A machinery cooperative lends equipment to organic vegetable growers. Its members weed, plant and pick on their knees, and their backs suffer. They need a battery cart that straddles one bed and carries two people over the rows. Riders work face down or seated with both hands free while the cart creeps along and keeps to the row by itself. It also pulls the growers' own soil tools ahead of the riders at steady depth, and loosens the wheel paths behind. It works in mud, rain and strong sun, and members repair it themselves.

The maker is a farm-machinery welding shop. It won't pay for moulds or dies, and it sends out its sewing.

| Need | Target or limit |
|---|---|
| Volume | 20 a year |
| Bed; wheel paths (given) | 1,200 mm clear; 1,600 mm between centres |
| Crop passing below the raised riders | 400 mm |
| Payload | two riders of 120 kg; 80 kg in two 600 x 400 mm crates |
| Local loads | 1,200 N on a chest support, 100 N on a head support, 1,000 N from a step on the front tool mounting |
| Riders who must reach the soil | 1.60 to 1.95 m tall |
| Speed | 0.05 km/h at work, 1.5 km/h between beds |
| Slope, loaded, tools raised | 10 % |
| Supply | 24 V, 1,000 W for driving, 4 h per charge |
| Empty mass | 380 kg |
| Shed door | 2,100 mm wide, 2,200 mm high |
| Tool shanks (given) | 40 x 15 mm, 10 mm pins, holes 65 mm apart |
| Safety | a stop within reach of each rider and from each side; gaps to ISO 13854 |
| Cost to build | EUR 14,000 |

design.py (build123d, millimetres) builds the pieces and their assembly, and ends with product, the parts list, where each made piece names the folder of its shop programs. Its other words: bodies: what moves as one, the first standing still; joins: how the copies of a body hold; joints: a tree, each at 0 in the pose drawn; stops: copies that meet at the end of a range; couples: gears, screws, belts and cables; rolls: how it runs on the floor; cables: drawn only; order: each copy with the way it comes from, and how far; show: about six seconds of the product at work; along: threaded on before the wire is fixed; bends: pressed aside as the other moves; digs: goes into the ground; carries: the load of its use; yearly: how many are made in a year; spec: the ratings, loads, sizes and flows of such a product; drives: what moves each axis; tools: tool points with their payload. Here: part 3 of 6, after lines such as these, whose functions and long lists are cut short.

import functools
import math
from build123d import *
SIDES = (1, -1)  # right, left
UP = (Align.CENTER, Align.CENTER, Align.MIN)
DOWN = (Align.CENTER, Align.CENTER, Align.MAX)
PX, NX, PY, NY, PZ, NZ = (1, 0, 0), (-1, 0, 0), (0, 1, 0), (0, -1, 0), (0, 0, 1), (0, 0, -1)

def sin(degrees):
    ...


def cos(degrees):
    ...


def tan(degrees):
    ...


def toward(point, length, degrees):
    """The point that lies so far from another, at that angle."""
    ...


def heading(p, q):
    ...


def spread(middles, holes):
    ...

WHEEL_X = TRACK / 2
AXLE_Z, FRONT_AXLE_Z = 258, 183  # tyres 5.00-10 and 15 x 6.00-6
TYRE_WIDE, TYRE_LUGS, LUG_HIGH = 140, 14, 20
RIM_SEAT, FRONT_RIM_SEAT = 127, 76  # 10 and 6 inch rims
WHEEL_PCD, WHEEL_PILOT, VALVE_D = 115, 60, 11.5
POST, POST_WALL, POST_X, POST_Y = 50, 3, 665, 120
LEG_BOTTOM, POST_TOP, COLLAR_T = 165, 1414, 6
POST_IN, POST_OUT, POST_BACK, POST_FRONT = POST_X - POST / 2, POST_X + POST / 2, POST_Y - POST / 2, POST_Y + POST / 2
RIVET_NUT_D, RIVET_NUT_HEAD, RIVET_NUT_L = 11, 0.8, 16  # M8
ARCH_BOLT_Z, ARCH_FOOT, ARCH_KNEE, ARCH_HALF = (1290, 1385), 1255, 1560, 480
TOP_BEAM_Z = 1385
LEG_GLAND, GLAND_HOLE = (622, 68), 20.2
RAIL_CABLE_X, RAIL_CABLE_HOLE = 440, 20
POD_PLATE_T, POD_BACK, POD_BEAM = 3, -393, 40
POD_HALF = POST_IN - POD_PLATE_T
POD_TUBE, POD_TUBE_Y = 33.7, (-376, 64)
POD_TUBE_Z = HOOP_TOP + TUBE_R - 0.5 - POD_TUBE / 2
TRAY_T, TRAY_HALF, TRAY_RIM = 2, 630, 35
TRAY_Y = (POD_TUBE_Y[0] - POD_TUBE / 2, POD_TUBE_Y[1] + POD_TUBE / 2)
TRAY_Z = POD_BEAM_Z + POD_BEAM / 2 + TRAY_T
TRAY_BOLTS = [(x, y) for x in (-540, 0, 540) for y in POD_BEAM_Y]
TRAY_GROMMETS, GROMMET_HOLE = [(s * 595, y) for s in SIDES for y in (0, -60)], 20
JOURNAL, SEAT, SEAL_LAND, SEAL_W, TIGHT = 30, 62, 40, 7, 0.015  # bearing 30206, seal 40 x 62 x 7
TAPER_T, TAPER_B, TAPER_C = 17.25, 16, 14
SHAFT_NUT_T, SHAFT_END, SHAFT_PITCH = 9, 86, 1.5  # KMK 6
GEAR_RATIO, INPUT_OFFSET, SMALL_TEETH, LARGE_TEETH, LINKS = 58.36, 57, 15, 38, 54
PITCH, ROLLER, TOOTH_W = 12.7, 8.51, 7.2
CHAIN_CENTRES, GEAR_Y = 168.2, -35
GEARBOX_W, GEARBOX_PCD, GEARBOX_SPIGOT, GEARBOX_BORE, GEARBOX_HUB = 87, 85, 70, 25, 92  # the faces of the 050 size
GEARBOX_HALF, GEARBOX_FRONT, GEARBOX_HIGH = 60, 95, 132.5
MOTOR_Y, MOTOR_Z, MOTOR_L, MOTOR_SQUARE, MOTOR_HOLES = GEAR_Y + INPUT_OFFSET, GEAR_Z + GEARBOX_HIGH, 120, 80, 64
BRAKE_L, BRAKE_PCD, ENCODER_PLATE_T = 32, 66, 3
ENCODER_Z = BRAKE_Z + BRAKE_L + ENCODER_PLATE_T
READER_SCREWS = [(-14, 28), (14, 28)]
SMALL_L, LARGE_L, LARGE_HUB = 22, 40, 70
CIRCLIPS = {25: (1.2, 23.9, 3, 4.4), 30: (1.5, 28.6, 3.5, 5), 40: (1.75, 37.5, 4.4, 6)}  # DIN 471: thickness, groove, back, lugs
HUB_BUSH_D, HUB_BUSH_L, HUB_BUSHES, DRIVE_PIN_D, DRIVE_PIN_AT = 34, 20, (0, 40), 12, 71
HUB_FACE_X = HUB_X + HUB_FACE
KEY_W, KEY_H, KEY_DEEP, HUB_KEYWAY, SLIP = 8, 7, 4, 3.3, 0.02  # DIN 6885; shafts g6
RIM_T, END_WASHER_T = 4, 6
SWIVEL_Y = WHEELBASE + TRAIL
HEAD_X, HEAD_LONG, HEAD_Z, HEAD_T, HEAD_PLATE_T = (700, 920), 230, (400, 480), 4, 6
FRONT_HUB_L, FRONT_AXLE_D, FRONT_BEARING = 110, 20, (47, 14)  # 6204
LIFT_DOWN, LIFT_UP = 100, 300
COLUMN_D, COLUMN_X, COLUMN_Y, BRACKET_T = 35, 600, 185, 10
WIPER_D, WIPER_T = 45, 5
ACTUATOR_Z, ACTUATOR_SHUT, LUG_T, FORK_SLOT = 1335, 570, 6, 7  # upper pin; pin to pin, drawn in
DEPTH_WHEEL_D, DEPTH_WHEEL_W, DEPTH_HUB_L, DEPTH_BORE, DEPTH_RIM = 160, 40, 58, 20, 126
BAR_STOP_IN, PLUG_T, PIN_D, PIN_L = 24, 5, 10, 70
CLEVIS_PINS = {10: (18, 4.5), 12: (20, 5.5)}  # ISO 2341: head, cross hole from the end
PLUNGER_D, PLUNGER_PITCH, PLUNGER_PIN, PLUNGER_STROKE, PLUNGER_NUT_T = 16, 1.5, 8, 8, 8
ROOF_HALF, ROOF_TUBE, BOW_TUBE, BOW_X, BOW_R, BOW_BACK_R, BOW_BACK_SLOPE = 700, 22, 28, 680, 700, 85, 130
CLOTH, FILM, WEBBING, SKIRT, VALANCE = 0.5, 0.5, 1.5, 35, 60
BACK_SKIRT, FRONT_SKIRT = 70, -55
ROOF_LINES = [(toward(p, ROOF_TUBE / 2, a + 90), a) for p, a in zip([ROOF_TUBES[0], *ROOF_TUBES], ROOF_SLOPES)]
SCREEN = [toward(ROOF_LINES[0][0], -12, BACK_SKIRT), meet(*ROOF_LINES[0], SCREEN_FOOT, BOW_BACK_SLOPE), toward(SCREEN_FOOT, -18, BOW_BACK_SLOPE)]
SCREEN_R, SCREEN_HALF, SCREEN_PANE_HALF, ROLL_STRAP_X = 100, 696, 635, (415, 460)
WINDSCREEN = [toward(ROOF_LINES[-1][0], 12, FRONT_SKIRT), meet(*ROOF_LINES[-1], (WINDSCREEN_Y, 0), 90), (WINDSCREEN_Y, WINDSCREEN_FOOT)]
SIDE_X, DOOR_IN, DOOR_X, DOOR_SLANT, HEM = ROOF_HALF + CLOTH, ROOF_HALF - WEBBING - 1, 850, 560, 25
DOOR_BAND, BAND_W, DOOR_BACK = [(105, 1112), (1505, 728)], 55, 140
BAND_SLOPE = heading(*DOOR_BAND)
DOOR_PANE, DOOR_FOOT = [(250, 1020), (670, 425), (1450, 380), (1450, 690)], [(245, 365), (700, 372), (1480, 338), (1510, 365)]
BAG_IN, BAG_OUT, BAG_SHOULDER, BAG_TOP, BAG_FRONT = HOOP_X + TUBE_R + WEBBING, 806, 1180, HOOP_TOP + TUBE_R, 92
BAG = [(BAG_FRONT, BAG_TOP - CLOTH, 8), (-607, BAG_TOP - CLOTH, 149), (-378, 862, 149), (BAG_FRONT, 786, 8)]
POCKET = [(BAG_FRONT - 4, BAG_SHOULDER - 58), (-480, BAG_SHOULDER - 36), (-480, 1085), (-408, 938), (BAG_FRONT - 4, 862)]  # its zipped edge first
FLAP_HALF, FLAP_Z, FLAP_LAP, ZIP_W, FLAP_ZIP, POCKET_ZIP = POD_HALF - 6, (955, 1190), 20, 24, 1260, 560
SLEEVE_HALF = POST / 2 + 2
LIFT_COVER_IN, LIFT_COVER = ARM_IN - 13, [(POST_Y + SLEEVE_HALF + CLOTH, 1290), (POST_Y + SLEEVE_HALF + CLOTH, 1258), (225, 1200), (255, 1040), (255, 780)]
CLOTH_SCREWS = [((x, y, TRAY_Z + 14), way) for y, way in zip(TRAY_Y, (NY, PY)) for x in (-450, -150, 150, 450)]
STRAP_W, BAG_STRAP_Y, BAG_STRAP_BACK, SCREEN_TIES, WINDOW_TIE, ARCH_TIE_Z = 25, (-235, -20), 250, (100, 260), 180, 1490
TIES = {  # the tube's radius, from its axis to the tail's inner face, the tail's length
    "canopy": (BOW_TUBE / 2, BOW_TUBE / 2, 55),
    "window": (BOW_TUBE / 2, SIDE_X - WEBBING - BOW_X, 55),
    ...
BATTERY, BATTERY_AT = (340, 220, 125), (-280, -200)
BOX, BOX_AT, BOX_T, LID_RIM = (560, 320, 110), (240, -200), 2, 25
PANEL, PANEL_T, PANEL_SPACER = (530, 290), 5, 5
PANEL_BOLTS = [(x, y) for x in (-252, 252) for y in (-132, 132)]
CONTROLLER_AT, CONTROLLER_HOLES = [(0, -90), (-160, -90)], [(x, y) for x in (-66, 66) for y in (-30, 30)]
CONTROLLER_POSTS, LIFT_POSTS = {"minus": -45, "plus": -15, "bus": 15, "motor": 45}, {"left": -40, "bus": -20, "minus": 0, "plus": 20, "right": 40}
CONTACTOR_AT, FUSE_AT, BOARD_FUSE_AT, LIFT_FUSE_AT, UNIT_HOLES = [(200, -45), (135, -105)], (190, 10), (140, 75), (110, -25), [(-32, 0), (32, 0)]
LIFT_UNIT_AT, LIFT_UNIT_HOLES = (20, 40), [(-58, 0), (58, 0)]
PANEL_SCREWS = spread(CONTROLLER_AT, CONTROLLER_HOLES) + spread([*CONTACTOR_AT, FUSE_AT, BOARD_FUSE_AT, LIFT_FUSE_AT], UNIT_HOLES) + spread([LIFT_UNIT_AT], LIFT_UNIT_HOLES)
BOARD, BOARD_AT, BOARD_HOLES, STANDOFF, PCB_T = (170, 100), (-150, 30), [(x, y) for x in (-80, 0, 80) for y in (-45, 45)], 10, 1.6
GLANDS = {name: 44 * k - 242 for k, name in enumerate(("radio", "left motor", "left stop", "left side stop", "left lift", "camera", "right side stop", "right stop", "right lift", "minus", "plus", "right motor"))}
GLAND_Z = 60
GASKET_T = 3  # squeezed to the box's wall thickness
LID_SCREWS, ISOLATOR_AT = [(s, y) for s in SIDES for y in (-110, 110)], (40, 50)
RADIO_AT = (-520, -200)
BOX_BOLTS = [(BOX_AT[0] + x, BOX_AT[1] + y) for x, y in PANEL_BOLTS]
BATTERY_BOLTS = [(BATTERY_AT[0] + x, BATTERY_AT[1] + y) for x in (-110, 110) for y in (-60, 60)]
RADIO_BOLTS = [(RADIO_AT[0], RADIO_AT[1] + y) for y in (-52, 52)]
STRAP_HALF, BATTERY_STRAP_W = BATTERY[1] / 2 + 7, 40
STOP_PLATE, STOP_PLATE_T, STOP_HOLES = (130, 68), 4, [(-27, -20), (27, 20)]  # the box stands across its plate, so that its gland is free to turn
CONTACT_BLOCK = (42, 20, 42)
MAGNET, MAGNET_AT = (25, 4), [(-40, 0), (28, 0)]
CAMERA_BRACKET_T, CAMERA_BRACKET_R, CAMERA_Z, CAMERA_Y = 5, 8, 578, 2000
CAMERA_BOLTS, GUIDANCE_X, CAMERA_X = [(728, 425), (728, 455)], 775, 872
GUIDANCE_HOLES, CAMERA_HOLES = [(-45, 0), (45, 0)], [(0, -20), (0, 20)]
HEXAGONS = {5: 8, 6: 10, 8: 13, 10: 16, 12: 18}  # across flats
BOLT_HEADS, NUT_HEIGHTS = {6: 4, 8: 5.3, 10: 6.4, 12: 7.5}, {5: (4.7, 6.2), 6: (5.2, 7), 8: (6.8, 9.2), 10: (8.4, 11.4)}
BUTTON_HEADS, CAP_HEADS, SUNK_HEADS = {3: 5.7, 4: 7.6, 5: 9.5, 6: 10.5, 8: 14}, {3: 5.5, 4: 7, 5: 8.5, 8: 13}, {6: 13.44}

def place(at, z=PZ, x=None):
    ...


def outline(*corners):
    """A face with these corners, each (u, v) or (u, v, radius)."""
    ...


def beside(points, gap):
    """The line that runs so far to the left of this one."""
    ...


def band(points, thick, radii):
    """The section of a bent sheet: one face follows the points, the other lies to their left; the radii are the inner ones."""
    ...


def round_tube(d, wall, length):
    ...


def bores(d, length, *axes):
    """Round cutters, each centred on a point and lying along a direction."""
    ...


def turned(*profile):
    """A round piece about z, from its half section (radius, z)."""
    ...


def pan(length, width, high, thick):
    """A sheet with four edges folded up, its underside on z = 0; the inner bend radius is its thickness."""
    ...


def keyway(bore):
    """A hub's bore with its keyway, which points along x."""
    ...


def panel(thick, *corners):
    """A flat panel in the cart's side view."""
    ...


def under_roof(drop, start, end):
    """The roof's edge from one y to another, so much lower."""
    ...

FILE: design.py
def make_roll_strap():
    line = beside([toward(ROOF_LINES[0][0], -3, BACK_SKIRT), SCREEN[1], toward(SCREEN[1], -85, BOW_BACK_SLOPE)], -CLOTH - WEBBING)
    with BuildPart() as strap:
        with BuildSketch(Plane.YZ):
            add(band(line, WEBBING, SCREEN_R + 2 * CLOTH))
        extrude(amount=10, both=True)
    return strap.part


def make_windscreen():
    with BuildPart() as pane:
        with BuildSketch(Plane.YZ):
            add(band(WINDSCREEN[::-1], FILM, BOW_R))
        extrude(amount=SCREEN_HALF, both=True)
    return pane.part


def make_door():
    across = Plane(origin=(0, *DOOR_BAND[0]), x_dir=PX, z_dir=(0, -cos(BAND_SLOPE), -sin(BAND_SLOPE)))  # square to the folds, which follow the band
    with BuildPart() as door:
        with BuildSketch(across):
            add(band([(DOOR_IN, 1100), (DOOR_IN, DOOR_SLANT), (DOOR_X, 10), (DOOR_X, -900)], CLOTH, 40))
        extrude(amount=2000, both=True)
        with BuildSketch(Plane.YZ):
            add(outline(*under_roof(VALANCE - 5, DOOR_BACK + 20, 1420), (1490, 1150), DOOR_BAND[1], *DOOR_FOOT[::-1], DOOR_BAND[0], (DOOR_BACK, 1600)))
            add(outline(*[(*p, 15) for p in DOOR_PANE]), mode=Mode.SUBTRACT)
        extrude(amount=1000, mode=Mode.INTERSECT)
    return door.part


def make_door_pane():
    with BuildPart() as pane:
        with BuildSketch(Plane.YZ):
            add(outline(*[(*p, 15) for p in DOOR_PANE]))
            offset(amount=15)
        extrude(amount=FILM / 2, both=True)
    return pane.part


def make_door_band():
    back, front = DOOR_BAND
    return panel(CLOTH, back, (back[0] + 8, back[1] - BAND_W), (front[0], front[1] - BAND_W), front)


def make_door_hem():
    return panel(CLOTH, *DOOR_FOOT, *[(y, z + HEM) for y, z in DOOR_FOOT[::-1]])


def make_tie(kind):
    """Round a tube that lies along z. The tail runs along x, with the cloth on its +y side; a door's edge lies between its two layers."""
    r, top, tail = TIES[kind]
    back, corner = (r + POD_PLATE_T + WEBBING, WEBBING) if kind == "bag" else (r, r - 1)  # a bag's strap takes in the pod's side plate
    with BuildPart() as tie:
        with BuildSketch():
            add(band([(tail, top - CLOTH), (r, top - CLOTH), (r, -back), (-r, -back), (-r, top), (tail, top)], WEBBING, [2, corner, corner, r - 1]))
        extrude(amount=STRAP_W / 2, both=True)
    return tie.part


def make_pod_cover():
    (back, front), top = TRAY_Y, POD_TUBE_Z + POD_TUBE / 2
    with BuildPart() as cover:
        with BuildSketch(Plane.YZ):
            add(band([(back, TRAY_Z), (back, top), (front, top), (front, TRAY_Z)], CLOTH, POD_TUBE / 2))
        extrude(amount=POD_HALF - 4, both=True)
        add(bores(5, 10, *CLOTH_SCREWS), mode=Mode.SUBTRACT)
        with BuildSketch(Plane.XZ.offset(-back)):  # behind the flap: battery, isolator and fuses are reached here
            with Locations((0, sum(FLAP_Z) / 2)):
                RectangleRounded(2 * (POD_HALF - 2 * FLAP_LAP), FLAP_Z[1] - FLAP_Z[0] - 2 * FLAP_LAP, 20)
        extrude(amount=5, both=True, mode=Mode.SUBTRACT)
    return cover.part


def make_pod_flap():
    with BuildPart() as flap:
        with BuildSketch(Plane.XZ):
            with Locations((0, FLAP_Z[0])):
                Rectangle(2 * FLAP_HALF, FLAP_Z[1] - FLAP_Z[0], align=UP[1:])
        extrude(amount=CLOTH)
    return flap.part


def make_zip(length):
    """Along x, on a cloth at z = 0: the tape at -y lies on a second layer, whose edge it closes."""
    with BuildPart() as zipper:
        with BuildSketch(Plane.YZ):
            add(outline((0, 0), (ZIP_W / 2, 0), (ZIP_W / 2, CLOTH), (3, CLOTH), (3, 2.5), (-3, 2.5), (-3, 2 * CLOTH), (-ZIP_W / 2, 2 * CLOTH), (-ZIP_W / 2, CLOTH), (0, CLOTH)))
        extrude(amount=length / 2, both=True)
        with Locations((length / 2 - 25, 0, 2 * CLOTH)):  # slider and its pull
            Box(16, 11, 4, align=UP)
            with Locations((-14, 0, 4)):
                Box(28, 8, 1.5, align=UP)
    return zipper.part


def make_post_sleeve():
    half, inboard = SLEEVE_HALF, 480
    with BuildPart() as sleeve:
        with BuildSketch(Plane.XY.offset(BAG_TOP + 6)):
            add(band([(inboard, half), (POST_OUT, half), (POST_OUT, -half), (inboard, -half)], CLOTH, 4))
        extrude(amount=POST_TOP - BAG_TOP - 10)
        with BuildSketch(Plane.XZ):
            add(outline((POST_IN - 8, POST_TOP), (POST_IN - 8, TOP_BEAM_Z - 28), (POST_OUT - 5, TOP_BEAM_Z - 28), (POST_OUT - 5, POST_TOP)))  # clear of the brace
            add(outline((inboard, POST_TOP), (inboard, ACTUATOR_Z), (inboard + 60, POST_TOP)))
        extrude(amount=POST, both=True, mode=Mode.SUBTRACT)
        add(bores(9, 10, *[((POST_OUT, 0, z), PX) for z in ARCH_BOLT_Z]), mode=Mode.SUBTRACT)
    return sleeve.part


def make_lift_cover():
    with BuildPart() as cover:  # it keeps hands from the column's head
        with BuildSketch(Plane.YZ):
            add(band(LIFT_COVER, CLOTH, 10))
        extrude(amount=(POST_OUT - LIFT_COVER_IN) / 2, both=True)
    return cover.part


def make_lift_cover_side():
    edge = beside(LIFT_COVER, CLOTH)
    return panel(CLOTH, edge[1], *[(*p, 10 + CLOTH) for p in edge[2:-1]], edge[-1], (edge[1][0], edge[-1][1]))


def make_bag_back():
    return panel(CLOTH, *BAG)


def bag_faces(side):
    """The inside of a bag: the faces round its edge, and those of its front and shoulder."""
    with BuildPart() as body:
        with BuildSketch(Plane.YZ):
            add(outline(*BAG))
            with Locations((BAG_FRONT, 900)):
                Rectangle(2, 1, mode=Mode.SUBTRACT)  # the gusset's seam
        extrude(amount=side * 1000)
        with BuildSketch(Plane.XZ):
            add(outline((side * BAG_IN, 700), (side * BAG_OUT, 700), (side * BAG_OUT, BAG_SHOULDER, 30), (side * (BAG_IN + 7), BAG_TOP + 5), (side * BAG_IN, BAG_TOP + 5)))
        extrude(amount=1000, both=True, mode=Mode.INTERSECT)
    return body.faces().filter_by(lambda face: face.area > 200 and abs(face.normal_at().X) < 0.01), body.faces().filter_by(lambda face: side * face.normal_at().X > 0.01)


def make_bag_gusset(side):
    with BuildPart() as gusset:
        add(Solid.thicken(Shell(bag_faces(side)[0]), CLOTH))
    return gusset.part


def make_bag_front(side):
    with BuildPart() as front:
        add(Solid.thicken(Shell(bag_faces(side)[1]), -CLOTH))
        with BuildSketch(Plane.YZ.offset(side * BAG_OUT)):  # the bag's mouth, behind the pocket's zip
            add(outline(*[(*p, FLAP_LAP + 10) for p in POCKET]))
            offset(amount=-FLAP_LAP)
        extrude(amount=2, both=True, mode=Mode.SUBTRACT)
    return front.part


def make_bag_pocket():
    return panel(CLOTH, *POCKET)


# Electrics


def make_tray():
    low = TRAY_Z - TRAY_T
    with BuildPart() as tray:
        with BuildSketch(Plane.YZ):
            add(band([(TRAY_Y[0], low + TRAY_RIM), (TRAY_Y[0], low), (TRAY_Y[1], low), (TRAY_Y[1], low + TRAY_RIM)], TRAY_T, TRAY_T))
        extrude(amount=TRAY_HALF, both=True)
        with BuildSketch(Plane.XY.offset(low)):
            with Locations(*TRAY_GROMMETS):
                Circle(GROMMET_HOLE / 2)
            with Locations(*TRAY_BOLTS, *BOX_BOLTS, *BATTERY_BOLTS, *RADIO_BOLTS):
                Circle(2.75)
            with Locations(*[(BATTERY_AT[0], BATTERY_AT[1] + s * STRAP_HALF) for s in SIDES]):
                RectangleRounded(BATTERY_STRAP_W + 1, WEBBING + 1, 0.5)
        extrude(amount=TRAY_T, mode=Mode.SUBTRACT)
        add(bores(3.8, 10, *CLOTH_SCREWS), mode=Mode.SUBTRACT)
    return tray.part


def make_battery_pan():
    with BuildPart() as tray:
        add(pan(BATTERY[0] + 6, BATTERY[1] + 6, 35, TRAY_T))
        add(bores(5.5, 10, *[((x - BATTERY_AT[0], y - BATTERY_AT[1], 0), PZ) for x, y in BATTERY_BOLTS]), mode=Mode.SUBTRACT)
    return tray.part


def make_control_box():
    with BuildPart() as box:  # its corners and bolt holes are closed with sealant
        add(pan(*BOX, BOX_T))
        add(bores(5.5, 10, *[((x, y, 0), PZ) for x, y in PANEL_BOLTS]), mode=Mode.SUBTRACT)
        add(bores(GLAND_HOLE, 10, *[((x, BOX[1] / 2, GLAND_Z), PY) for x in GLANDS.values()]), mode=Mode.SUBTRACT)
        add(bores(22.3, 10, ((BOX[0] / 2, *ISOLATOR_AT), PX)), mode=Mode.SUBTRACT)
        add(bores(5.4, 10, *[((s * BOX[0] / 2, y, BOX[2] - 12), PX) for s, y in LID_SCREWS]), mode=Mode.SUBTRACT)
    return box.part


def make_box_lid():
    with BuildPart() as lid:
        add(pan(BOX[0] + 2 * BOX_T + 0.4, BOX[1] + 2 * BOX_T + 0.4, LID_RIM, BOX_T))
        add(bores(4.5, 10, *[((s * (BOX[0] / 2 + BOX_T), y, 12 + 2 * BOX_T), PX) for s, y in LID_SCREWS]), mode=Mode.SUBTRACT)
    return lid.part


def make_lid_gasket():
    with BuildPart() as gasket:
        with BuildSketch():
            Rectangle(BOX[0] - 1, BOX[1] - 1)
            RectangleRounded(BOX[0] - 24, BOX[1] - 24, 6, mode=Mode.SUBTRACT)
        extrude(amount=-GASKET_T)
    return gasket.part


def make_mounting_panel():
    with BuildPart() as plate:
        with BuildSketch():
            RectangleRounded(*PANEL, 6)
            with Locations(*PANEL_BOLTS):
                Circle(2.75, mode=Mode.SUBTRACT)
            with Locations(*PANEL_SCREWS):
                Circle(2, mode=Mode.SUBTRACT)
            with Locations(*spread([BOARD_AT], BOARD_HOLES)):
                Circle(1.5, mode=Mode.SUBTRACT)
        extrude(amount=-PANEL_T)
    return plate.part


def make_main_board():
    with BuildPart() as board:
        with BuildSketch():
            Rectangle(*BOARD)
            with Locations(*BOARD_HOLES):
                Circle(1.6, mode=Mode.SUBTRACT)
        extrude(amount=PCB_T)
    return board.part


def make_camera_bracket():
    face, (x, low) = SWIVEL_Y + HEAD_LONG / 2, CAMERA_BOLTS[0]
    with BuildPart() as bracket:
        with BuildSketch(Plane.YZ):
            add(band([(CAMERA_Y + 60, CAMERA_Z), (face, CAMERA_Z), (face, low - 15)], CAMERA_BRACKET_T, CAMERA_BRACKET_R))
        extrude(amount=HEAD_X[1])
        with BuildSketch():
            add(outline((x - 28, face - 1), (x + 28, face - 1), (x + 28, CAMERA_Y - 55, 12), (HEAD_X[1] - 2, CAMERA_Y - 55, 8), (HEAD_X[1] - 2, CAMERA_Y + 55, 8), (x - 28, CAMERA_Y + 55, 8)))
            with Locations(*spread([(GUIDANCE_X, CAMERA_Y)], GUIDANCE_HOLES), *spread([(CAMERA_X, CAMERA_Y)], CAMERA_HOLES)):
                Circle(2.25, mode=Mode.SUBTRACT)
        extrude(amount=CAMERA_Z, mode=Mode.INTERSECT)
        add(bores(6.6, 10, *[((x, face, z), PY) for x, z in CAMERA_BOLTS]), mode=Mode.SUBTRACT)
    return bracket.part


# Bought: screws, nuts and plugs


def screw_shank(d, length, tip=0.6):
    return turned((0, 0), (d / 2, 0), (d / 2, tip - length), (d / 2 - tip, -length), (0, -length))


def hexagon(flats, low, high, edge=0):
    with BuildPart() as prism:
        with BuildSketch(Plane.XY.offset(low)):
            RegularPolygon(flats / 2, 6, major_radius=False)
        extrude(amount=high - low)
        if edge:
            r = flats / 2
            add(turned((0, low), (r, low), (1.2 * r, low + edge), (1.2 * r, high - edge), (r, high), (0, high)), mode=Mode.INTERSECT)
    return prism.part


def make_hex_bolt(d, length):
    with BuildPart() as bolt:
        add([screw_shank(d, length), hexagon(HEXAGONS[d], 0, BOLT_HEADS[d], 0.12 * d)])
    return bolt.part


def make_button_screw(d, length):
    r, high = BUTTON_HEADS[d] / 2, 0.55 * d
    with BuildPart() as screw:
        with BuildSketch(Plane.XZ):
            with BuildLine():
                Polyline((0.4 * r, high), (0, high), (0, 0), (r, 0), (r, 0.15 * high))
                RadiusArc((r, 0.15 * high), (0.4 * r, high), -r)
            make_face()
        revolve(axis=Axis.Z)
        add(screw_shank(d, length, min(0.6, 0.12 * d)))
        add(hexagon(0.62 * d, 0.4 * high, high), mode=Mode.SUBTRACT)
    return screw.part


def make_cap_screw(d, length):
    with BuildPart() as screw:
        Cylinder(CAP_HEADS[d] / 2, d, align=UP)
        chamfer(screw.edges().sort_by(Axis.Z)[-1], 0.08 * d)
        add(screw_shank(d, length, 0.12 * d))
        add(hexagon(0.8 * d, 0.45 * d, d), mode=Mode.SUBTRACT)
    return screw.part


def make_sunk_screw(d, length):
    r = SUNK_HEADS[d] / 2
    with BuildPart() as screw:
        add([turned((0, 0), (r, 0), (d / 2, d / 2 - r), (0, d / 2 - r)), screw_shank(d, length, 0.1 * d)])
        add(hexagon(0.64 * d, -0.44 * d, 0), mode=Mode.SUBTRACT)
    return screw.part


def make_tapping_screw(d, length):
    r, high = 0.95 * d, 0.83 * d
    with BuildPart() as screw:
        add(turned((0, -length), (0.1 * d, -length), (d / 2, 0.8 * d - length), (d / 2, 0), (r, 0), (r, 0.58 * high), (0.67 * r, high), (0, high)))
        with Locations((0, 0, high)):
            for turn in (0, 90):
                Box(d, 0.2 * d, 0.4 * d, rotation=(0, 0, turn), align=DOWN, mode=Mode.SUBTRACT)
    return screw.part


def make_set_screw():
    with BuildPart() as screw:
        add(screw_shank(3, 4, 0.36))
        add(hexagon(1.5, -1.5, 0), mode=Mode.SUBTRACT)
    return screw.part


def make_nut(d):
    with BuildPart() as nut:
        add(hexagon(HEXAGONS[d], 0, NUT_HEIGHTS[d][0], 0.12 * d))
        Cylinder(d / 2, NUT_HEIGHTS[d][0], align=UP, mode=Mode.SUBTRACT)
    return nut.part


def make_lock_nut(d):
    flats, (body, high) = HEXAGONS[d], NUT_HEIGHTS[d]
    with BuildPart() as nut:
        add([hexagon(flats, 0, body, 0.12 * d), turned((0, body), (0.47 * flats, body), (0.4 * flats, high), (0, high))])
        Cylinder(d / 2, high, align=UP, mode=Mode.SUBTRACT)
    return nut.part


def make_ring(bore, outside, high):
    """A washer, a spacer sleeve or a plain ring."""
    return round_tube(outside, (outside - bore) / 2, high)


def make_clinch_nut():
    return turned((2, -0.9), (2.7, -0.9), (2.7, 0), (3.95, 0), (3.95, 2), (2, 2))


def make_standoff():
    with BuildPart() as standoff:
        add([hexagon(5.5, 0, STANDOFF), screw_shank(3, 6, 0.3)])
        with Locations((0, 0, STANDOFF)):
            Cylinder(1.5, 6, align=DOWN, mode=Mode.SUBTRACT)
    return standoff.part


def make_tube_plug(w, h, wall, deep=17):
    """For a hollow section; for a round tube, h is 0."""

    def section(inset):
        return RectangleRounded(w - 2 * inset, h - 2 * inset, max(1.5 * wall - inset, 0.5 * wall)) if h else Circle(w / 2 - inset)

    with BuildPart() as plug:
        with BuildSketch():
            section(0)
        extrude(amount=PLUG_T)
        fillet(plug.edges().group_by(Axis.Z)[-1], 1.5)
        with BuildSketch():
            section(wall + 1.5)
        extrude(amount=-deep)
        with BuildSketch(*[Plane.XY.offset(-z) for z in range(4, deep, 5)]):  # the fins are 1 larger than the bore and fold as it goes in; drawn folded
            section(wall - 0.02)
        extrude(amount=-1)
        with BuildSketch():
            section(wall + 3.5)
        extrude(amount=-deep, mode=Mode.SUBTRACT)
    return plug.part

def make_rivet_nut():
    """From the tube's face; the bulge that forms behind the wall is left off."""
    r = RIVET_NUT_D / 2
    return turned((4, RIVET_NUT_HEAD), (r + 0.8, RIVET_NUT_HEAD), (r + 0.8, 0), (r + 0.02, 0), (r + 0.02, -4), (r - 0.2, -5), (r - 0.2, -RIVET_NUT_L), (4, -RIVET_NUT_L))


def make_plunger_nut():
    with BuildPart() as nut:
        add(hexagon(24, -PLUNGER_NUT_T, 0, 1.4))
        Cylinder(PLUNGER_D / 2, PLUNGER_NUT_T, align=DOWN, mode=Mode.SUBTRACT)
    return nut.part


def make_plunger_body():
    """From the face that seats on the nut; the pin points to -z."""
    with BuildPart() as body:
        add([screw_shank(PLUNGER_D, 12, 1), hexagon(19, 0, 6, 1)])
        add(turned((0, -12), (PLUNGER_PIN / 2 + 0.04, -12), (PLUNGER_PIN / 2 + 0.04, 4), (2.54, 4), (2.54, 6), (0, 6)), mode=Mode.SUBTRACT)
    return body.part


def make_plunger_pin():
    r, tip = PLUNGER_PIN / 2, -12 - PLUNGER_STROKE
    return turned((0, tip), (r - 1, tip), (r, tip + 1), (r, 4 - PLUNGER_STROKE), (2.5, 4 - PLUNGER_STROKE), (2.5, 6), (9, 6), (9, 22, 3), (16, 26, 2), (16, 34, 4), (0, 34))


def make_clevis_pin(d):
    r, (head, end) = d / 2, CLEVIS_PINS[d]
    with BuildPart() as pin:
        add(turned((0, -PIN_L), (r - 0.8, -PIN_L), (r, 2 - PIN_L), (r, 0), (head / 2, 0), (head / 2, 3), (head / 2 - 1, 4), (0, 4)))
        add(bores(3.2, 2 * d, ((0, 0, end - PIN_L), PX)), mode=Mode.SUBTRACT)
    return pin.part


def make_r_clip(d):
    """Its straight leg lies along x, through a pin that stands on z."""
    wire, grip, loop, bend, y = 2.5, d / 2 + 1.3, 6, 5, d / 2 + 3
    x = math.sqrt((grip + bend) ** 2 - y**2)
    back = -x - math.sqrt((bend + loop) ** 2 - (y - loop) ** 2)
    f, g, tip = loop / (loop + bend), grip / (grip + bend), back + 38
    with BuildPart() as clip:
        with BuildLine() as path:
            leg = Line((tip, 0), (back, 0))
            for end in ((back - f * (x + back), loop + f * (y - loop)), (-g * x, g * y), (g * x, g * y), (x + 0.77 * bend, y - 0.64 * bend)):
                leg = TangentArc(leg @ 1, end, tangent=leg % 1)
        with BuildSketch(Plane((tip, 0, 0), z_dir=NX)):
            Circle(wire / 2)
        sweep(path=path.line)
    return clip.part


def make_rail_grommet():
    r = RAIL_CABLE_HOLE / 2
    return turned((r - 2, -7), (r - 0.5, -7), (r + 0.2, -6), (r + 0.2, 0), (r + 3, 0), (r + 3, 2, 1), (r - 2, 2))


def make_grommet():
    wall, hole, bore, flange = TRAY_T, GROMMET_HOLE / 2, GROMMET_HOLE / 2 - 2.5, GROMMET_HOLE / 2 + 2.5
    return turned((bore, 2, 0.4), (flange, 2, 0.8), (flange, 0, 0.8), (hole, 0), (hole, -wall), (hole + 1.2, -wall), (hole - 0.5, -wall - 3), (bore, -wall - 3, 0.4))


def make_magnet():
    with BuildPart() as magnet:
        Cylinder(MAGNET[0] / 2, MAGNET[1], align=UP)
        chamfer(magnet.edges().filter_by(GeomType.CIRCLE), 0.2)
    return magnet.part


def make_gland():
    with BuildPart() as gland:
        add(turned((0, -8), (9.3, -8), (10, -7.3), (10, 0), (12.5, 0), (12.5, 1), (10.6, 1), (10.6, 17), (12, 17), (12, 27, 4), (0, 27)))
        add([hexagon(25, 1, 6.5), hexagon(25, 7.5, 17)])
        Cylinder(6.9, 60, mode=Mode.SUBTRACT)
    return gland.part


def make_gland_nut():
    with BuildPart() as nut:
        add(hexagon(24, 0, 3))
        Cylinder(10, 6, mode=Mode.SUBTRACT)
    return nut.part


# Bought: bearings and seals

ROLLER_LEAN, RACE_ANGLE, RACE_APEX, ROLLER_AT, ROLLERS = 11.93, 13.86, -100.1, 111.3, 16  # 30206


def make_bearing_cup():
    return turned((0.05 - RACE_APEX * tan(RACE_ANGLE), 0), (SEAT / 2, 0, 1), (SEAT / 2, TAPER_C), (0.05 + (TAPER_C - RACE_APEX) * tan(RACE_ANGLE), TAPER_C))


def make_bearing_cone():
    taper, front, low, high = RACE_ANGLE - ROLLER_LEAN, TAPER_T - TAPER_B, 3.3, 14.2
    small, large = ((z - RACE_APEX) * tan(ROLLER_LEAN - taper) + 0.2 for z in (low, high))
    with BuildPart() as cone:
        add(turned((JOURNAL / 2, front), (small + 0.9, front), (small + 0.9, low), (small, low), (large, high), (large + 2.5, high), (large + 2.5, TAPER_T), (JOURNAL / 2, TAPER_T, 1)))
        with Locations(*[Rot(0, 0, 360 * k / ROLLERS) * Pos(0, 0, RACE_APEX) * Rot(0, ROLLER_LEAN, 0) * Pos(0, 0, ROLLER_AT) for k in range(ROLLERS)]):
            Cone((ROLLER_AT - 5) * tan(taper), (ROLLER_AT + 5) * tan(taper), 10)
    return cone.part


def make_shaft_seal():
    r, out = SEAL_LAND / 2, SEAT / 2 + 0.1
    return turned((r + 1.5, 0), (out - 0.8, 0), (out, 0.7), (out, 6.3), (out - 0.8, SEAL_W), (out - 3, SEAL_W), (out - 3, 2), (r + 2.1, 2), (r + 2.5, 6.6), (r + 1.6, 6.6), (r, 5), (r + 1.4, 2), (r, 0.7), (r, 0.3))


def make_end_cap():
    r = SEAT / 2 + 0.1
    return turned((0, 0), (r - 0.8, 0), (r, -0.8), (r, -8), (r - 2, -8), (r - 2, -2), (0, -2))


def make_shaft_nut():
    with BuildPart() as nut:  # KMK 6
        add(turned((JOURNAL / 2, 0), (19, 0), (22.5, 2), (22.5, SHAFT_NUT_T), (JOURNAL / 2, SHAFT_NUT_T)))
        with PolarLocations(22.5, 4):
            Box(4, 5, 2 * SHAFT_NUT_T, mode=Mode.SUBTRACT)
    return nut.part


def make_ball_bearing_outer():
    return make_ring(28.8, *FRONT_BEARING)


def make_ball_bearing_inner():
    return make_ring(FRONT_AXLE_D, 28.6, FRONT_BEARING[1])


def make_flanged_bush(d, outside, deep, flange, thick):
    bore, seat = d / 2 + 0.04, outside / 2 + 0.02
    return turned((bore, -deep), (seat - 0.35 * thick, -deep), (seat, 0.6 * thick - deep), (seat, 0), (flange / 2, 0), (flange / 2, thick), (bore + 0.3 * thick, thick), (bore, 0.7 * thick))


def make_hub_bush():
    bore, seat = JOURNAL / 2 + 0.02, HUB_BUSH_D / 2 + 0.02
    return turned((bore + 0.3, 0), (seat - 0.4, 0), (seat, 1.2), (seat, HUB_BUSH_L - 1.2), (seat - 0.4, HUB_BUSH_L), (bore + 0.3, HUB_BUSH_L), (bore, HUB_BUSH_L - 0.3), (bore, 0.3))


def make_v_ring():
    """From the face that its lip runs on."""
    r, bore = LARGE_HUB / 2, LARGE_HUB / 2 - 0.9  # it is stretched onto the sprocket's hub
    return turned((bore, 9), (bore, 2.2), (r + 1.2, 2.2), (r + 4.2, 0), (r + 5.1, 0), (r + 5.1, 0.6), (r + 2.2, 3.4), (r + 5.1, 3.4), (r + 4, 9))


def make_wiper():
    """From the floor of its seat."""
    r, out = COLUMN_D / 2, WIPER_D / 2 + 0.05
    return turned((r + 1, 0), (out - 0.5, 0), (out, 0.7), (out, WIPER_T), (r + 2.5, WIPER_T), (r + 0.8, WIPER_T + 2), (r, WIPER_T + 2), (r + 1, WIPER_T - 1))


def make_key(length):
    with BuildPart() as key:
        with BuildSketch():
            SlotOverall(length, KEY_W)
        extrude(amount=KEY_H)
    return key.part


def make_circlip(d):
    thick, groove, back, lug = CIRCLIPS[d]
    r, gap = groove / 2, 0.14 * d
    with BuildPart() as clip:
        with BuildSketch():
            with Locations((0, 0.2 * back)):
                Circle(r + 0.8 * back)
            with Locations((0, -0.6 * r)):
                Rectangle(gap + 2 * lug, r, align=DOWN[1:])
            Circle(r + lug, mode=Mode.INTERSECT)
            Circle(r, mode=Mode.SUBTRACT)
            Rectangle(gap, 2 * r, align=DOWN[1:], mode=Mode.SUBTRACT)
            with Locations(*[toward((0, 0), r + lug / 2, s * 16 - 90) for s in SIDES]):
                Circle(1, mode=Mode.SUBTRACT)
        extrude(amount=thick)
    return clip.part


# Bought: the wheel drive


def pitch_radius(teeth):
    return PITCH / 2 / sin(180 / teeth)


def make_sprocket(teeth, bore, hub, length, lead_in):
    """A tooth gap and the keyway lie along x."""
    r, seat = pitch_radius(teeth), 0.505 * ROLLER + 0.05
    with BuildPart() as sprocket:
        with BuildSketch(Plane.XY.offset(-TOOTH_W / 2)):
            Circle(r + 0.2 * PITCH)
            with PolarLocations(r, teeth):
                add(outline((-seat / sin(28), 0, seat), *[toward((-seat / sin(28), 0), 16, a) for a in (-28, 28)]), mode=Mode.SUBTRACT)
        extrude(amount=TOOTH_W)
        with Locations((0, 0, -TOOTH_W / 2)):
            Cylinder(hub / 2, length, align=UP)
        with BuildSketch():
            add(keyway(bore))
        extrude(amount=length, both=True, mode=Mode.SUBTRACT)
        with Locations((0, 0, -TOOTH_W / 2)):
            Cone(bore / 2 + lead_in, bore / 2 - 0.4, lead_in + 0.4, align=UP, mode=Mode.SUBTRACT)
    return sprocket.part


CHAIN_SPREAD = math.degrees(math.asin((pitch_radius(LARGE_TEETH) - pitch_radius(SMALL_TEETH)) / CHAIN_CENTRES))
CHAIN_RUN, CHAIN_WRAP = CHAIN_CENTRES * cos(CHAIN_SPREAD) / PITCH, LARGE_TEETH * (0.5 + CHAIN_SPREAD / 180)  # in pitches


def chain_pin(k):
    """The small sprocket turns about the origin, the large one lies along x."""
    small, large, top = (0, 0), (CHAIN_CENTRES, 0), 90 + CHAIN_SPREAD
    if k < CHAIN_RUN:
        return toward(toward(small, pitch_radius(SMALL_TEETH), top), k * PITCH, CHAIN_SPREAD)
    if k < CHAIN_RUN + CHAIN_WRAP:
        return toward(large, pitch_radius(LARGE_TEETH), top - (k - CHAIN_RUN) * 360 / LARGE_TEETH)
    if k < 2 * CHAIN_RUN + CHAIN_WRAP:
        return toward(toward(large, pitch_radius(LARGE_TEETH), -top), (k - CHAIN_RUN - CHAIN_WRAP) * PITCH, 180 - CHAIN_SPREAD)
    return toward(small, pitch_radius(SMALL_TEETH), top + (LINKS - k) * 360 / SMALL_TEETH)


def make_chain():
    pins, inner, plates = [chain_pin(k) for k in range(LINKS)], 7.75, 3.4
    with BuildPart() as chain:
        with BuildSketch(Plane.XY.offset(inner / 2), Plane.XY.offset(-inner / 2 - plates)):
            with Locations(*pins):
                Circle(5.9)
            for p, q in zip(pins, pins[1:] + pins[:1]):
                with Locations(p):
                    add(outline((0, -4.7), (PITCH, -4.7), (PITCH, 4.7), (0, 4.7)), rotation=heading(p, q))
        extrude(amount=plates)
        with Locations(*pins):
            Cylinder(ROLLER / 2, inner)
    return chain.part


GEARBOX_SCREWS = [toward((0, 0), GEARBOX_PCD / 2, a) for a in (45, 135, 225, 315)]
MOTOR_SCREWS = [(x * MOTOR_HOLES / 2, y * MOTOR_HOLES / 2) for x in SIDES for y in SIDES]
BRAKE_SCREWS = [toward((0, 0), BRAKE_PCD / 2, a) for a in (30, 150, 270)]
INPUT_R, INPUT_L, INPUT_DOWN = 15, 150, 8
MOTOR_SHAFT, MOTOR_SHAFT_L, MOTOR_SPIGOT, MOTOR_FLANGE_T, MOTOR_D, PLUG_BOX_Z = 14, 30, 50, 8, 74, 55


def make_gearbox_case():
    """The output lies along x through the origin, the input stands at +y, the motor's flange is on top."""
    across, half, wheel = Plane.YZ, GEARBOX_W / 2, INPUT_OFFSET - INPUT_R
    with BuildPart() as case:
        with BuildSketch(across):
            add(outline((-GEARBOX_HALF, -GEARBOX_HALF, 8), (GEARBOX_FRONT, -GEARBOX_HALF, 8), (GEARBOX_FRONT, GEARBOX_HALF, 8), (-GEARBOX_HALF, GEARBOX_HALF, 8)))
        extrude(amount=half - 2, both=True)
        with BuildSketch(across):
            Circle(50)
        extrude(amount=half, both=True)
        with BuildSketch(across):
            Circle(GEARBOX_SPIGOT / 2)
        extrude(amount=GEARBOX_HUB / 2, both=True)
        with Locations((0, INPUT_OFFSET, GEARBOX_HALF)):  # the helical stage
            Cylinder(28, GEARBOX_HIGH - GEARBOX_HALF, align=UP)
            Box(72, 72, 36, align=UP)
        with BuildSketch(Plane.XY.offset(GEARBOX_HIGH)):
            with Locations((0, INPUT_OFFSET)):
                RectangleRounded(MOTOR_SQUARE, MOTOR_SQUARE, 6)
        extrude(amount=-12)
        add(bores(40.1, GEARBOX_HUB, ((0, 0, 0), PX)) + bores(2 * wheel + 1, 28, ((0, 0, 0), PX)), mode=Mode.SUBTRACT)
        with Locations((0, INPUT_OFFSET, GEARBOX_HIGH)):
            with Locations((0, 0, 0.05 - INPUT_DOWN)):
                Cylinder(INPUT_R + 0.05, INPUT_L + 0.05, align=DOWN, mode=Mode.SUBTRACT)
            Cylinder(11, INPUT_DOWN, align=DOWN, mode=Mode.SUBTRACT)
            Cylinder(MOTOR_SPIGOT / 2 + 0.02, 4, align=DOWN, mode=Mode.SUBTRACT)
            with Locations(*MOTOR_SCREWS):
                Cylinder(2.5, 12, align=DOWN, mode=Mode.SUBTRACT)
        add(bores(8, 28, *[((s * half, y, z), PX) for s in SIDES for y, z in GEARBOX_SCREWS]), mode=Mode.SUBTRACT)
    return case.part


def make_gearbox_output():
    with BuildPart() as wheel:
        Cylinder(INPUT_OFFSET - INPUT_R - 0.5, 26)
        Cylinder(20, GEARBOX_HUB)
        with BuildSketch():
            add(keyway(GEARBOX_BORE))
        extrude(amount=GEARBOX_HUB, both=True, mode=Mode.SUBTRACT)
    return wheel.part


def keyed_shaft(d, key, proud, length):
    """A shaft end with its key, which stands toward y."""
    with BuildPart() as shaft:
        with BuildSketch():
            Circle(d / 2)
            Rectangle(key, d / 2 + proud, align=UP[1:])
        extrude(amount=length)
    return shaft.part


def make_gearbox_input():
    """From the motor's face down."""
    with BuildPart() as shaft:
        with Locations((0, 0, -INPUT_DOWN)):
            Cylinder(INPUT_R, INPUT_L, align=DOWN)
        with Locations((0, 0, -MOTOR_SHAFT_L - 2)):
            add(keyed_shaft(MOTOR_SHAFT, 5, 2.3, MOTOR_SHAFT_L), mode=Mode.SUBTRACT)
    return shaft.part


def make_motor_stator():
    with BuildPart() as stator:
        with BuildSketch():
            RectangleRounded(MOTOR_SQUARE, MOTOR_SQUARE, 6)
            with Locations(*MOTOR_SCREWS):
                Circle(2.75, mode=Mode.SUBTRACT)
        extrude(amount=MOTOR_FLANGE_T)
        add(turned((0, -3), (MOTOR_SPIGOT / 2, -3), (MOTOR_SPIGOT / 2, 0), (MOTOR_D / 2, 0), (MOTOR_D / 2, MOTOR_L - 12), (MOTOR_D / 2 + 1, MOTOR_L - 12), (MOTOR_D / 2 + 1, MOTOR_L), (0, MOTOR_L)))
        with BuildSketch(Plane.XY.offset(PLUG_BOX_Z)):  # plug box
            with Locations((0, 42)):
                RectangleRounded(52, 30, 4)
        extrude(amount=-40)
        add(turned((0, -3), (7.55, -3), (7.55, 14), (21, 14), (21, MOTOR_L - 14), (7.55, MOTOR_L - 14), (7.55, MOTOR_L), (0, MOTOR_L)), mode=Mode.SUBTRACT)
        add(bores(4, 26, *[((x, y, MOTOR_L), PZ) for x, y in BRAKE_SCREWS]), mode=Mode.SUBTRACT)
    return stator.part


def make_motor_rotor():
    tail = ENCODER_Z - MOTOR_Z
    with BuildPart() as rotor:
        add(turned((0, -4), (7.5, -4), (7.5, 14.05), (20.5, 14.05), (20.5, MOTOR_L - 14.05), (7.5, MOTOR_L - 14.05), (7.5, MOTOR_L), (5, MOTOR_L), (5, tail), (4, tail), (4, tail + 19), (0, tail + 19)))
        with Locations((0, 0, -MOTOR_SHAFT_L)):
            add(keyed_shaft(MOTOR_SHAFT, 5, 2, MOTOR_SHAFT_L - 4))
        with Locations((0, 0, MOTOR_L)):
            add(keyed_shaft(10, 3, 1.2, 14))
    return rotor.part


def make_brake_body():
    with BuildPart() as body:
        with Locations((0, 0, 5.55)):
            Cylinder(38, BRAKE_L - 5.55, align=UP)
        with Locations(*BRAKE_SCREWS):
            Cylinder(3.5, 6, align=UP)
            Cylinder(2.15, BRAKE_L, align=UP, mode=Mode.SUBTRACT)
        Cylinder(9.5, BRAKE_L, align=UP, mode=Mode.SUBTRACT)
        with BuildSketch(Plane.XY.offset(9.5)):  # air gap over the armature
            Circle(40)
            Circle(37, mode=Mode.SUBTRACT)
        extrude(amount=0.5, mode=Mode.SUBTRACT)
    return body.part


def make_brake_disc():
    with BuildPart() as disc:
        Cylinder(28.5, 5.5, align=UP)
        Cylinder(9, 14, align=UP)
        add(keyed_shaft(10, 3, 1.4, 14), mode=Mode.SUBTRACT)
    return disc.part


def make_encoder_ring():
    with BuildPart() as ring:
        add(turned((4, 0), (10.2, 0), (10.2, 10), (7.5, 10), (7.5, 18), (4, 18)))
        add(bores(3, 8, ((6, 0, 14), PX)), mode=Mode.SUBTRACT)
    return ring.part


def make_encoder_reader():
    with BuildPart() as reader:
        with BuildSketch():
            with Locations((0, 10.7)):
                RectangleRounded(35, 25, 1.5, align=UP[1:])
        extrude(amount=10)
        with Locations(*[(x, y, 10) for x, y in READER_SCREWS]):
            CounterBoreHole(1.7, 2.9, 3.2)
    return reader.part


# Bought: wheels


def both_sides(side):
    """A wheel's half section, from the corners on one side of its middle plane."""
    return side + [(r, -z, *rest) for r, z, *rest in side[::-1]]


def make_rear_tyre():
    seat, half, crown = RIM_SEAT, TYRE_WIDE / 2, AXLE_Z - LUG_HIGH
    with BuildPart() as lug:
        with BuildSketch(Plane.YZ.offset(seat + 78)):
            add(outline((22, -10), (44, -10), (-14, half), (-44, half)))
        extrude(amount=AXLE_Z)
        Cylinder(AXLE_Z, 2 * TYRE_WIDE, mode=Mode.INTERSECT)
        split(bisect_by=Plane(origin=(AXLE_Z, 0, 36), z_dir=(cos(20), 0, sin(20))), keep=Keep.BOTTOM)
    lugs = [lug.part, lug.part.mirror(Plane.XY)]
    with BuildPart() as tyre:
        add(turned(*both_sides([(seat, 45), (seat + 14, 45), (seat + 52, half + 3, 50), (crown - 8, half - 10, 20), (crown, 24)])))
        add([Rot(0, 0, k * 180 / TYRE_LUGS) * lugs[k % 2] for k in range(2 * TYRE_LUGS)])
    return tyre.part


def rim_barrel(seat, half, lip):
    """Half section: two flanges, the bead seats and the drop well."""
    return both_sides([(seat - 14, 12), (seat, 24), (seat, half), (seat + lip, half), (seat + lip, half + 7), (seat + lip - 2, half + 7), (seat + lip - 2, half + 3, 1), (seat - 3, half + 3, 3), (seat - 3, 25), (seat - 17, 13)])


VALVE_SEAT = Plane(origin=(0, RIM_SEAT - 8.5, 18.5), z_dir=(0, -sin(41), cos(41)))  # on the flank of the well


def make_rear_rim():
    face = HUB_FACE_X - WHEEL_X
    with BuildPart() as rim:
        add(turned(*rim_barrel(RIM_SEAT, 45, 14)))
        add(turned((WHEEL_PILOT / 2, face), (76, face, 6), (86, face + 8, 6), (102, 8, 6), (RIM_SEAT - 15, 8), (RIM_SEAT - 15, 12), (105, 12, 3), (87, face + 14, 8), (74, face + RIM_T, 3), (WHEEL_PILOT / 2, face + RIM_T)))
        with PolarLocations(WHEEL_PCD / 2, 4):
            Cylinder(6.5, 4 * face, mode=Mode.SUBTRACT)
        add(bores(VALVE_D, 10, (VALVE_SEAT.origin, VALVE_SEAT.z_dir)), mode=Mode.SUBTRACT)
    return rim.part


def make_tyre_valve():
    r = VALVE_D / 2  # TR413
    return turned((0, -3), (r, -3), (r, 6), (3.5, 20), (3.5, 22), (4.5, 22), (4.5, 33, 1.5), (0, 33))


def make_front_tyre():
    seat, half = FRONT_RIM_SEAT, TYRE_WIDE / 2
    with BuildPart() as tyre:
        add(turned(*both_sides([(seat, 55), (seat + 12, 55), (seat + 45, half + 2, 50), (FRONT_AXLE_Z, half - 6, 28)])))
        with BuildSketch(*[Plane.XY.offset(z - 2.5) for z in (-33, -11, 11, 33)]):  # between the ribs
            Circle(FRONT_AXLE_Z + 1)
            Circle(FRONT_AXLE_Z - 5, mode=Mode.SUBTRACT)
        extrude(amount=5, mode=Mode.SUBTRACT)
    return tyre.part


def make_front_rim():
    half, seat, wide = FRONT_HUB_L / 2, FRONT_BEARING[0] - TIGHT, FRONT_BEARING[1]  # seats 47 M7
    with BuildPart() as rim:
        add(turned(*rim_barrel(FRONT_RIM_SEAT, 55, 12)))
        Cylinder(FRONT_RIM_SEAT - 15, 5)
        Cylinder(28, FRONT_HUB_L)
        add(turned((0, -half), (seat / 2, -half), (seat / 2, wide - half), (20.5, wide - half), (20.5, half - wide), (seat / 2, half - wide), (seat / 2, half), (0, half)), mode=Mode.SUBTRACT)
    return rim.part


def make_depth_wheel():
    inside, boss = DEPTH_RIM / 2 - 4.5, 21.5
    with BuildPart() as centre:
        add(turned(*both_sides([(DEPTH_BORE / 2, DEPTH_HUB_L / 2), (boss, DEPTH_HUB_L / 2), (boss, 2.25), (inside, 2.25), (inside, DEPTH_WHEEL_W / 2), (DEPTH_RIM / 2, DEPTH_WHEEL_W / 2)])))
        with PolarLocations((inside + boss) / 2, 8):
            Box(inside - boss + 2, 3.6, 30)
    return centre.part


def make_depth_tread():
    return turned(*both_sides([(DEPTH_RIM / 2, DEPTH_WHEEL_W / 2), (DEPTH_WHEEL_D / 2, DEPTH_WHEEL_W / 2, 6)]))


# Bought: lift actuator, from its rear pin

ACTUATOR_GEAR_Z, ACTUATOR_OFF, ACTUATOR_GLAND, ROD_D, EYE_W, ROD_NUT = (18, 63), 46, (-41, 12), 25, 28, (31, 25)


def make_actuator_housing():
    (low, high), end, tube = ACTUATOR_GEAR_Z, ACTUATOR_SHUT - 21.6, ROD_NUT[0] / 2 + 0.15
    stop = high + ROD_NUT[1] + LIFT_DOWN + LIFT_UP
    with BuildPart() as housing:
        with BuildSketch(Plane.XY.offset(low)):
            with Locations((-ACTUATOR_OFF / 2, 0)):
                SlotCenterToCenter(ACTUATOR_OFF, 52)
        extrude(amount=high - low)
        with Locations((-ACTUATOR_OFF, 0, high)):
            Cylinder(21, 92, align=UP)
        fillet(housing.edges().group_by(Axis.Z)[0] + housing.edges().group_by(Axis.Z)[-1], 2.5)
        Box(EYE_W, EYE_W, low, align=UP)
        add(bores(EYE_W, EYE_W, ((0, 0, 0), PY)))
        add(bores(10.2, EYE_W, ((0, 0, 0), PY)), mode=Mode.SUBTRACT)
        with Locations((0, 0, -2)):
            Box(2 * EYE_W, FORK_SLOT, EYE_W, mode=Mode.SUBTRACT)
        with Locations((ACTUATOR_GLAND[0], 0, ACTUATOR_GLAND[1])):
            Cylinder(5, low, align=UP)
        add(turned((tube, high), (19, high), (19, end - 14), (20.5, end - 14), (20.5, end), (ROD_D / 2 + 0.15, end), (ROD_D / 2 + 0.15, stop), (tube, stop)))
    return housing.part


def make_actuator_rod():
    with BuildPart() as rod:
        with Locations((0, 0, ACTUATOR_SHUT + ROD_D / 2)):
            Cylinder(ROD_D / 2, ACTUATOR_SHUT + ROD_D / 2 - ACTUATOR_GEAR_Z[1], align=DOWN)
        chamfer(rod.edges().group_by(Axis.Z)[-1], 2)
        with Locations((0, 0, ACTUATOR_GEAR_Z[1])):  # the spindle's nut, which ends the stroke both ways
            Cylinder(ROD_NUT[0] / 2, ROD_NUT[1], align=UP)
        add(bores(10.2, 2 * ROD_D, ((0, 0, ACTUATOR_SHUT), PY)), mode=Mode.SUBTRACT)
        with Locations((0, 0, ACTUATOR_SHUT + 2)):
            Box(2 * ROD_D, FORK_SLOT, ROD_D, mode=Mode.SUBTRACT)
    return rod.part


# Bought: electrics

UNIT_FOOT, CONTROLLER_HIGH, CONTACTOR_HIGH, FUSE_HIGH, STUDS_APART, ISOLATOR_DEEP = 4, 40, 56, 26, 24, 34
BATTERY_SKID, BATTERY_PLUG, RADIO, STATION, GUIDANCE, CAMERA = 4, (80, 54), (60, 80, 36), (68, 27, 53), (130, 100, 36), (56, 60, 46)
BATTERY_Z, POST_ROW, POST_HIGH = TRAY_Z + TRAY_T, 25, 6


def casing(length, width, high, corner=5, edge=2):
    with BuildPart() as case:
        with BuildSketch():
            RectangleRounded(length, width, corner)
        extrude(amount=high)
        fillet(case.edges().group_by(Axis.Z)[-1], edge)
    return case.part


def foot_plate(length, width, holes, d=4.5):
    with BuildPart() as foot:
        with BuildSketch():
            RectangleRounded(length, width, 4)
            with Locations(*holes):
                Circle(d / 2, mode=Mode.SUBTRACT)
        extrude(amount=UNIT_FOOT)
    return foot.part


def studs(high):
    return bores(6, 20, *[((s * STUDS_APART / 2, 0, high - 10), PZ) for s in SIDES])


def make_battery():
    length, width, high = BATTERY
    with BuildPart() as battery:
        with Locations((0, 0, BATTERY_SKID)):
            add(casing(length, width, high - BATTERY_SKID, 12, 6))
        with Locations(*[(x, 0) for x in (-150, 0, 150)]):
            Box(20, width - 20, BATTERY_SKID, align=UP)
        with BuildSketch(Plane.YZ.offset(-120), Plane.YZ.offset(100)):  # handles
            add(band([(-60, high - 1), (-60, high + 28), (60, high + 28), (60, high - 1)], 8, 10))
        extrude(amount=20)
        with Locations((BATTERY_PLUG[0], width / 2, GLAND_Z - TRAY_T)):  # keyed socket with its plug
            Box(38, BATTERY_PLUG[1], 18, align=(Align.CENTER, Align.MIN, Align.CENTER))
    return battery.part


def make_battery_strap():
    low, top, half = -2 * TRAY_T, BATTERY[2], STRAP_HALF - WEBBING / 2
    loop = outline((-half, low, 1), (half, low, 1), (half, 40), (half - 5, top, 4), (5 - half, top, 4), (-half, 40))
    with BuildPart() as strap:
        with BuildSketch(Plane.YZ):
            add(loop)
            offset(amount=WEBBING)
            add(loop, mode=Mode.SUBTRACT)
        extrude(amount=BATTERY_STRAP_W / 2, both=True)
        with Locations((0, 0, top + WEBBING)):  # cam buckle
            Box(48, 44, 10, align=UP)
    return strap.part


def make_controller():
    with BuildPart() as controller:
        add([foot_plate(145, 75, CONTROLLER_HOLES), casing(118, 75, CONTROLLER_HIGH, 4)])
        with Locations((0, -12, CONTROLLER_HIGH)):  # fins
            with GridLocations(10, 1, 10, 1):
                Box(5, 44, 12, mode=Mode.SUBTRACT)
        with Locations(*[(x, POST_ROW, CONTROLLER_HIGH) for x in CONTROLLER_POSTS.values()]):  # two studs and two keyed sockets
            Cylinder(7, POST_HIGH, align=UP)
    return controller.part


def make_lift_controller():
    with BuildPart() as controller:
        add([foot_plate(128, 72, LIFT_UNIT_HOLES), casing(104, 72, CONTROLLER_HIGH, 4)])
        with Locations(*[(x, POST_ROW, CONTROLLER_HIGH) for x in LIFT_POSTS.values()]):  # keyed sockets
            Box(14, 10, POST_HIGH, align=UP)
    return controller.part


def make_contactor():
    with BuildPart() as contactor:
        add([foot_plate(78, 44, UNIT_HOLES), casing(46, 44, CONTACTOR_HIGH - 10, 12), *studs(CONTACTOR_HIGH)])
    return contactor.part


def make_fuse():
    with BuildPart() as fuse:
        add([foot_plate(78, 30, UNIT_HOLES), casing(48, 26, FUSE_HIGH - 10), *studs(FUSE_HIGH)])
    return fuse.part


def make_isolator():
    """From the inner face of the wall; its studs point to -z."""
    with BuildPart() as switch:
        add(turned((0, 10 - ISOLATOR_DEEP), (22, 10 - ISOLATOR_DEEP), (22, 0), (11, 0), (11, 12), (0, 12)))
        add(studs(20 - ISOLATOR_DEEP))
        with Locations((0, 0, 12)):
            add(casing(8, 20, 22, 3))
    return switch.part


def make_isolator_nut():
    with BuildPart() as nut:
        add(hexagon(26, 0, 2.5))
        Cylinder(11, 5, mode=Mode.SUBTRACT)
    return nut.part


def make_radio():
    with BuildPart() as radio:
        add([foot_plate(RADIO[0], 120, [(0, y - RADIO_AT[1]) for _, y in RADIO_BOLTS], 5.5), casing(*RADIO)])
        with Locations((0, -20, RADIO[2] - 1)):
            Cylinder(4, 100, align=UP)
    return radio.part


def make_station_base():
    wide, low, _ = STATION
    with BuildPart() as base:
        with BuildSketch():
            RectangleRounded(wide, wide, 5)
        extrude(amount=low)
        with BuildSketch(Plane.XY.offset(2.5)):
            RectangleRounded(wide - 5, wide - 5, 3.75)
        extrude(amount=low, mode=Mode.SUBTRACT)
        add(bores(4.5, 6, *[((x, y, 0), PZ) for x, y in STOP_HOLES]) + bores(20, 8, ((-wide / 2, 0, low / 2), PX)), mode=Mode.SUBTRACT)
    return base.part


def make_station_lid():
    wide, low, high = STATION
    with BuildPart() as lid:
        with Locations((0, 0, low)):
            add(casing(wide, wide, high - low))
            Box(wide - 6, wide - 6, high - low - 2.5, align=UP, mode=Mode.SUBTRACT)
        with Locations((0, 0, high)):
            Cylinder(14.75, 11, align=UP)
            Box(*CONTACT_BLOCK, align=DOWN)
            with GridLocations(wide - 13, wide - 13, 2, 2):
                Cylinder(3, 3, mode=Mode.SUBTRACT)
    return lid.part


def make_stop_button():
    high = STATION[2] + 11
    return turned((0, high), (9, high), (9, high + 9), (20, high + 9, 1.5), (20, high + 28, 9.5), (0, high + 28))


def make_handset():
    with BuildPart() as handset:
        add(casing(150, 66, 32, 14, 6))
        with Locations(*MAGNET_AT):
            Cylinder(MAGNET[0] / 2 + 0.05, MAGNET[1], align=UP, mode=Mode.SUBTRACT)
        with Locations((38, 0, 32)):
            Box(44, 44, 2, mode=Mode.SUBTRACT)
        with Locations((-28, 0, 31)):
            with GridLocations(22, 24, 3, 2):
                Cylinder(7, 3, align=UP)
    return handset.part


def make_guidance_unit():
    with BuildPart() as unit:
        add(casing(*GUIDANCE, 12, 6))
        add(bores(4, 16, *[((x, y, 0), PZ) for x, y in GUIDANCE_HOLES]), mode=Mode.SUBTRACT)
    return unit.part


def make_camera():
    """From its top; the lens looks down."""
    with BuildPart() as camera:
        add(casing(*CAMERA, 8, 4))
        with Locations((0, 0, CAMERA[2])):
            add(turned((0, 0), (17, 0), (17, 14), (14, 14), (14, 10), (0, 12)))
        add(bores(4, 16, *[((x, y, 0), PZ) for x, y in CAMERA_HOLES]), mode=Mode.SUBTRACT)
    return camera.part


# Where things stand; of two, the right one comes first


def pair(x, y=0, z=0):
    return [Pos(s * x, y, z) for s in SIDES]


def turned_pair(x, y, z=0):
    """The left one is turned half round."""
    return [place((s * x, y, z), PZ, (s, 0, 0)) for s in SIDES]


def sideways(x, *points, out=1, phase=0):
    """On both sides, with z pointing outward (or inward) and x turned by phase from forward."""
    return [place((s * x, y, z), (s * out, 0, 0), (0, cos(phase), sin(phase))) for s in SIDES for y, z in points]


def on(frames, *places):
    return [frame * at for frame in frames for at in places]


def holes(points, z, way=PZ):
    return [place((x, y, z), way, PX) for x, y in points]
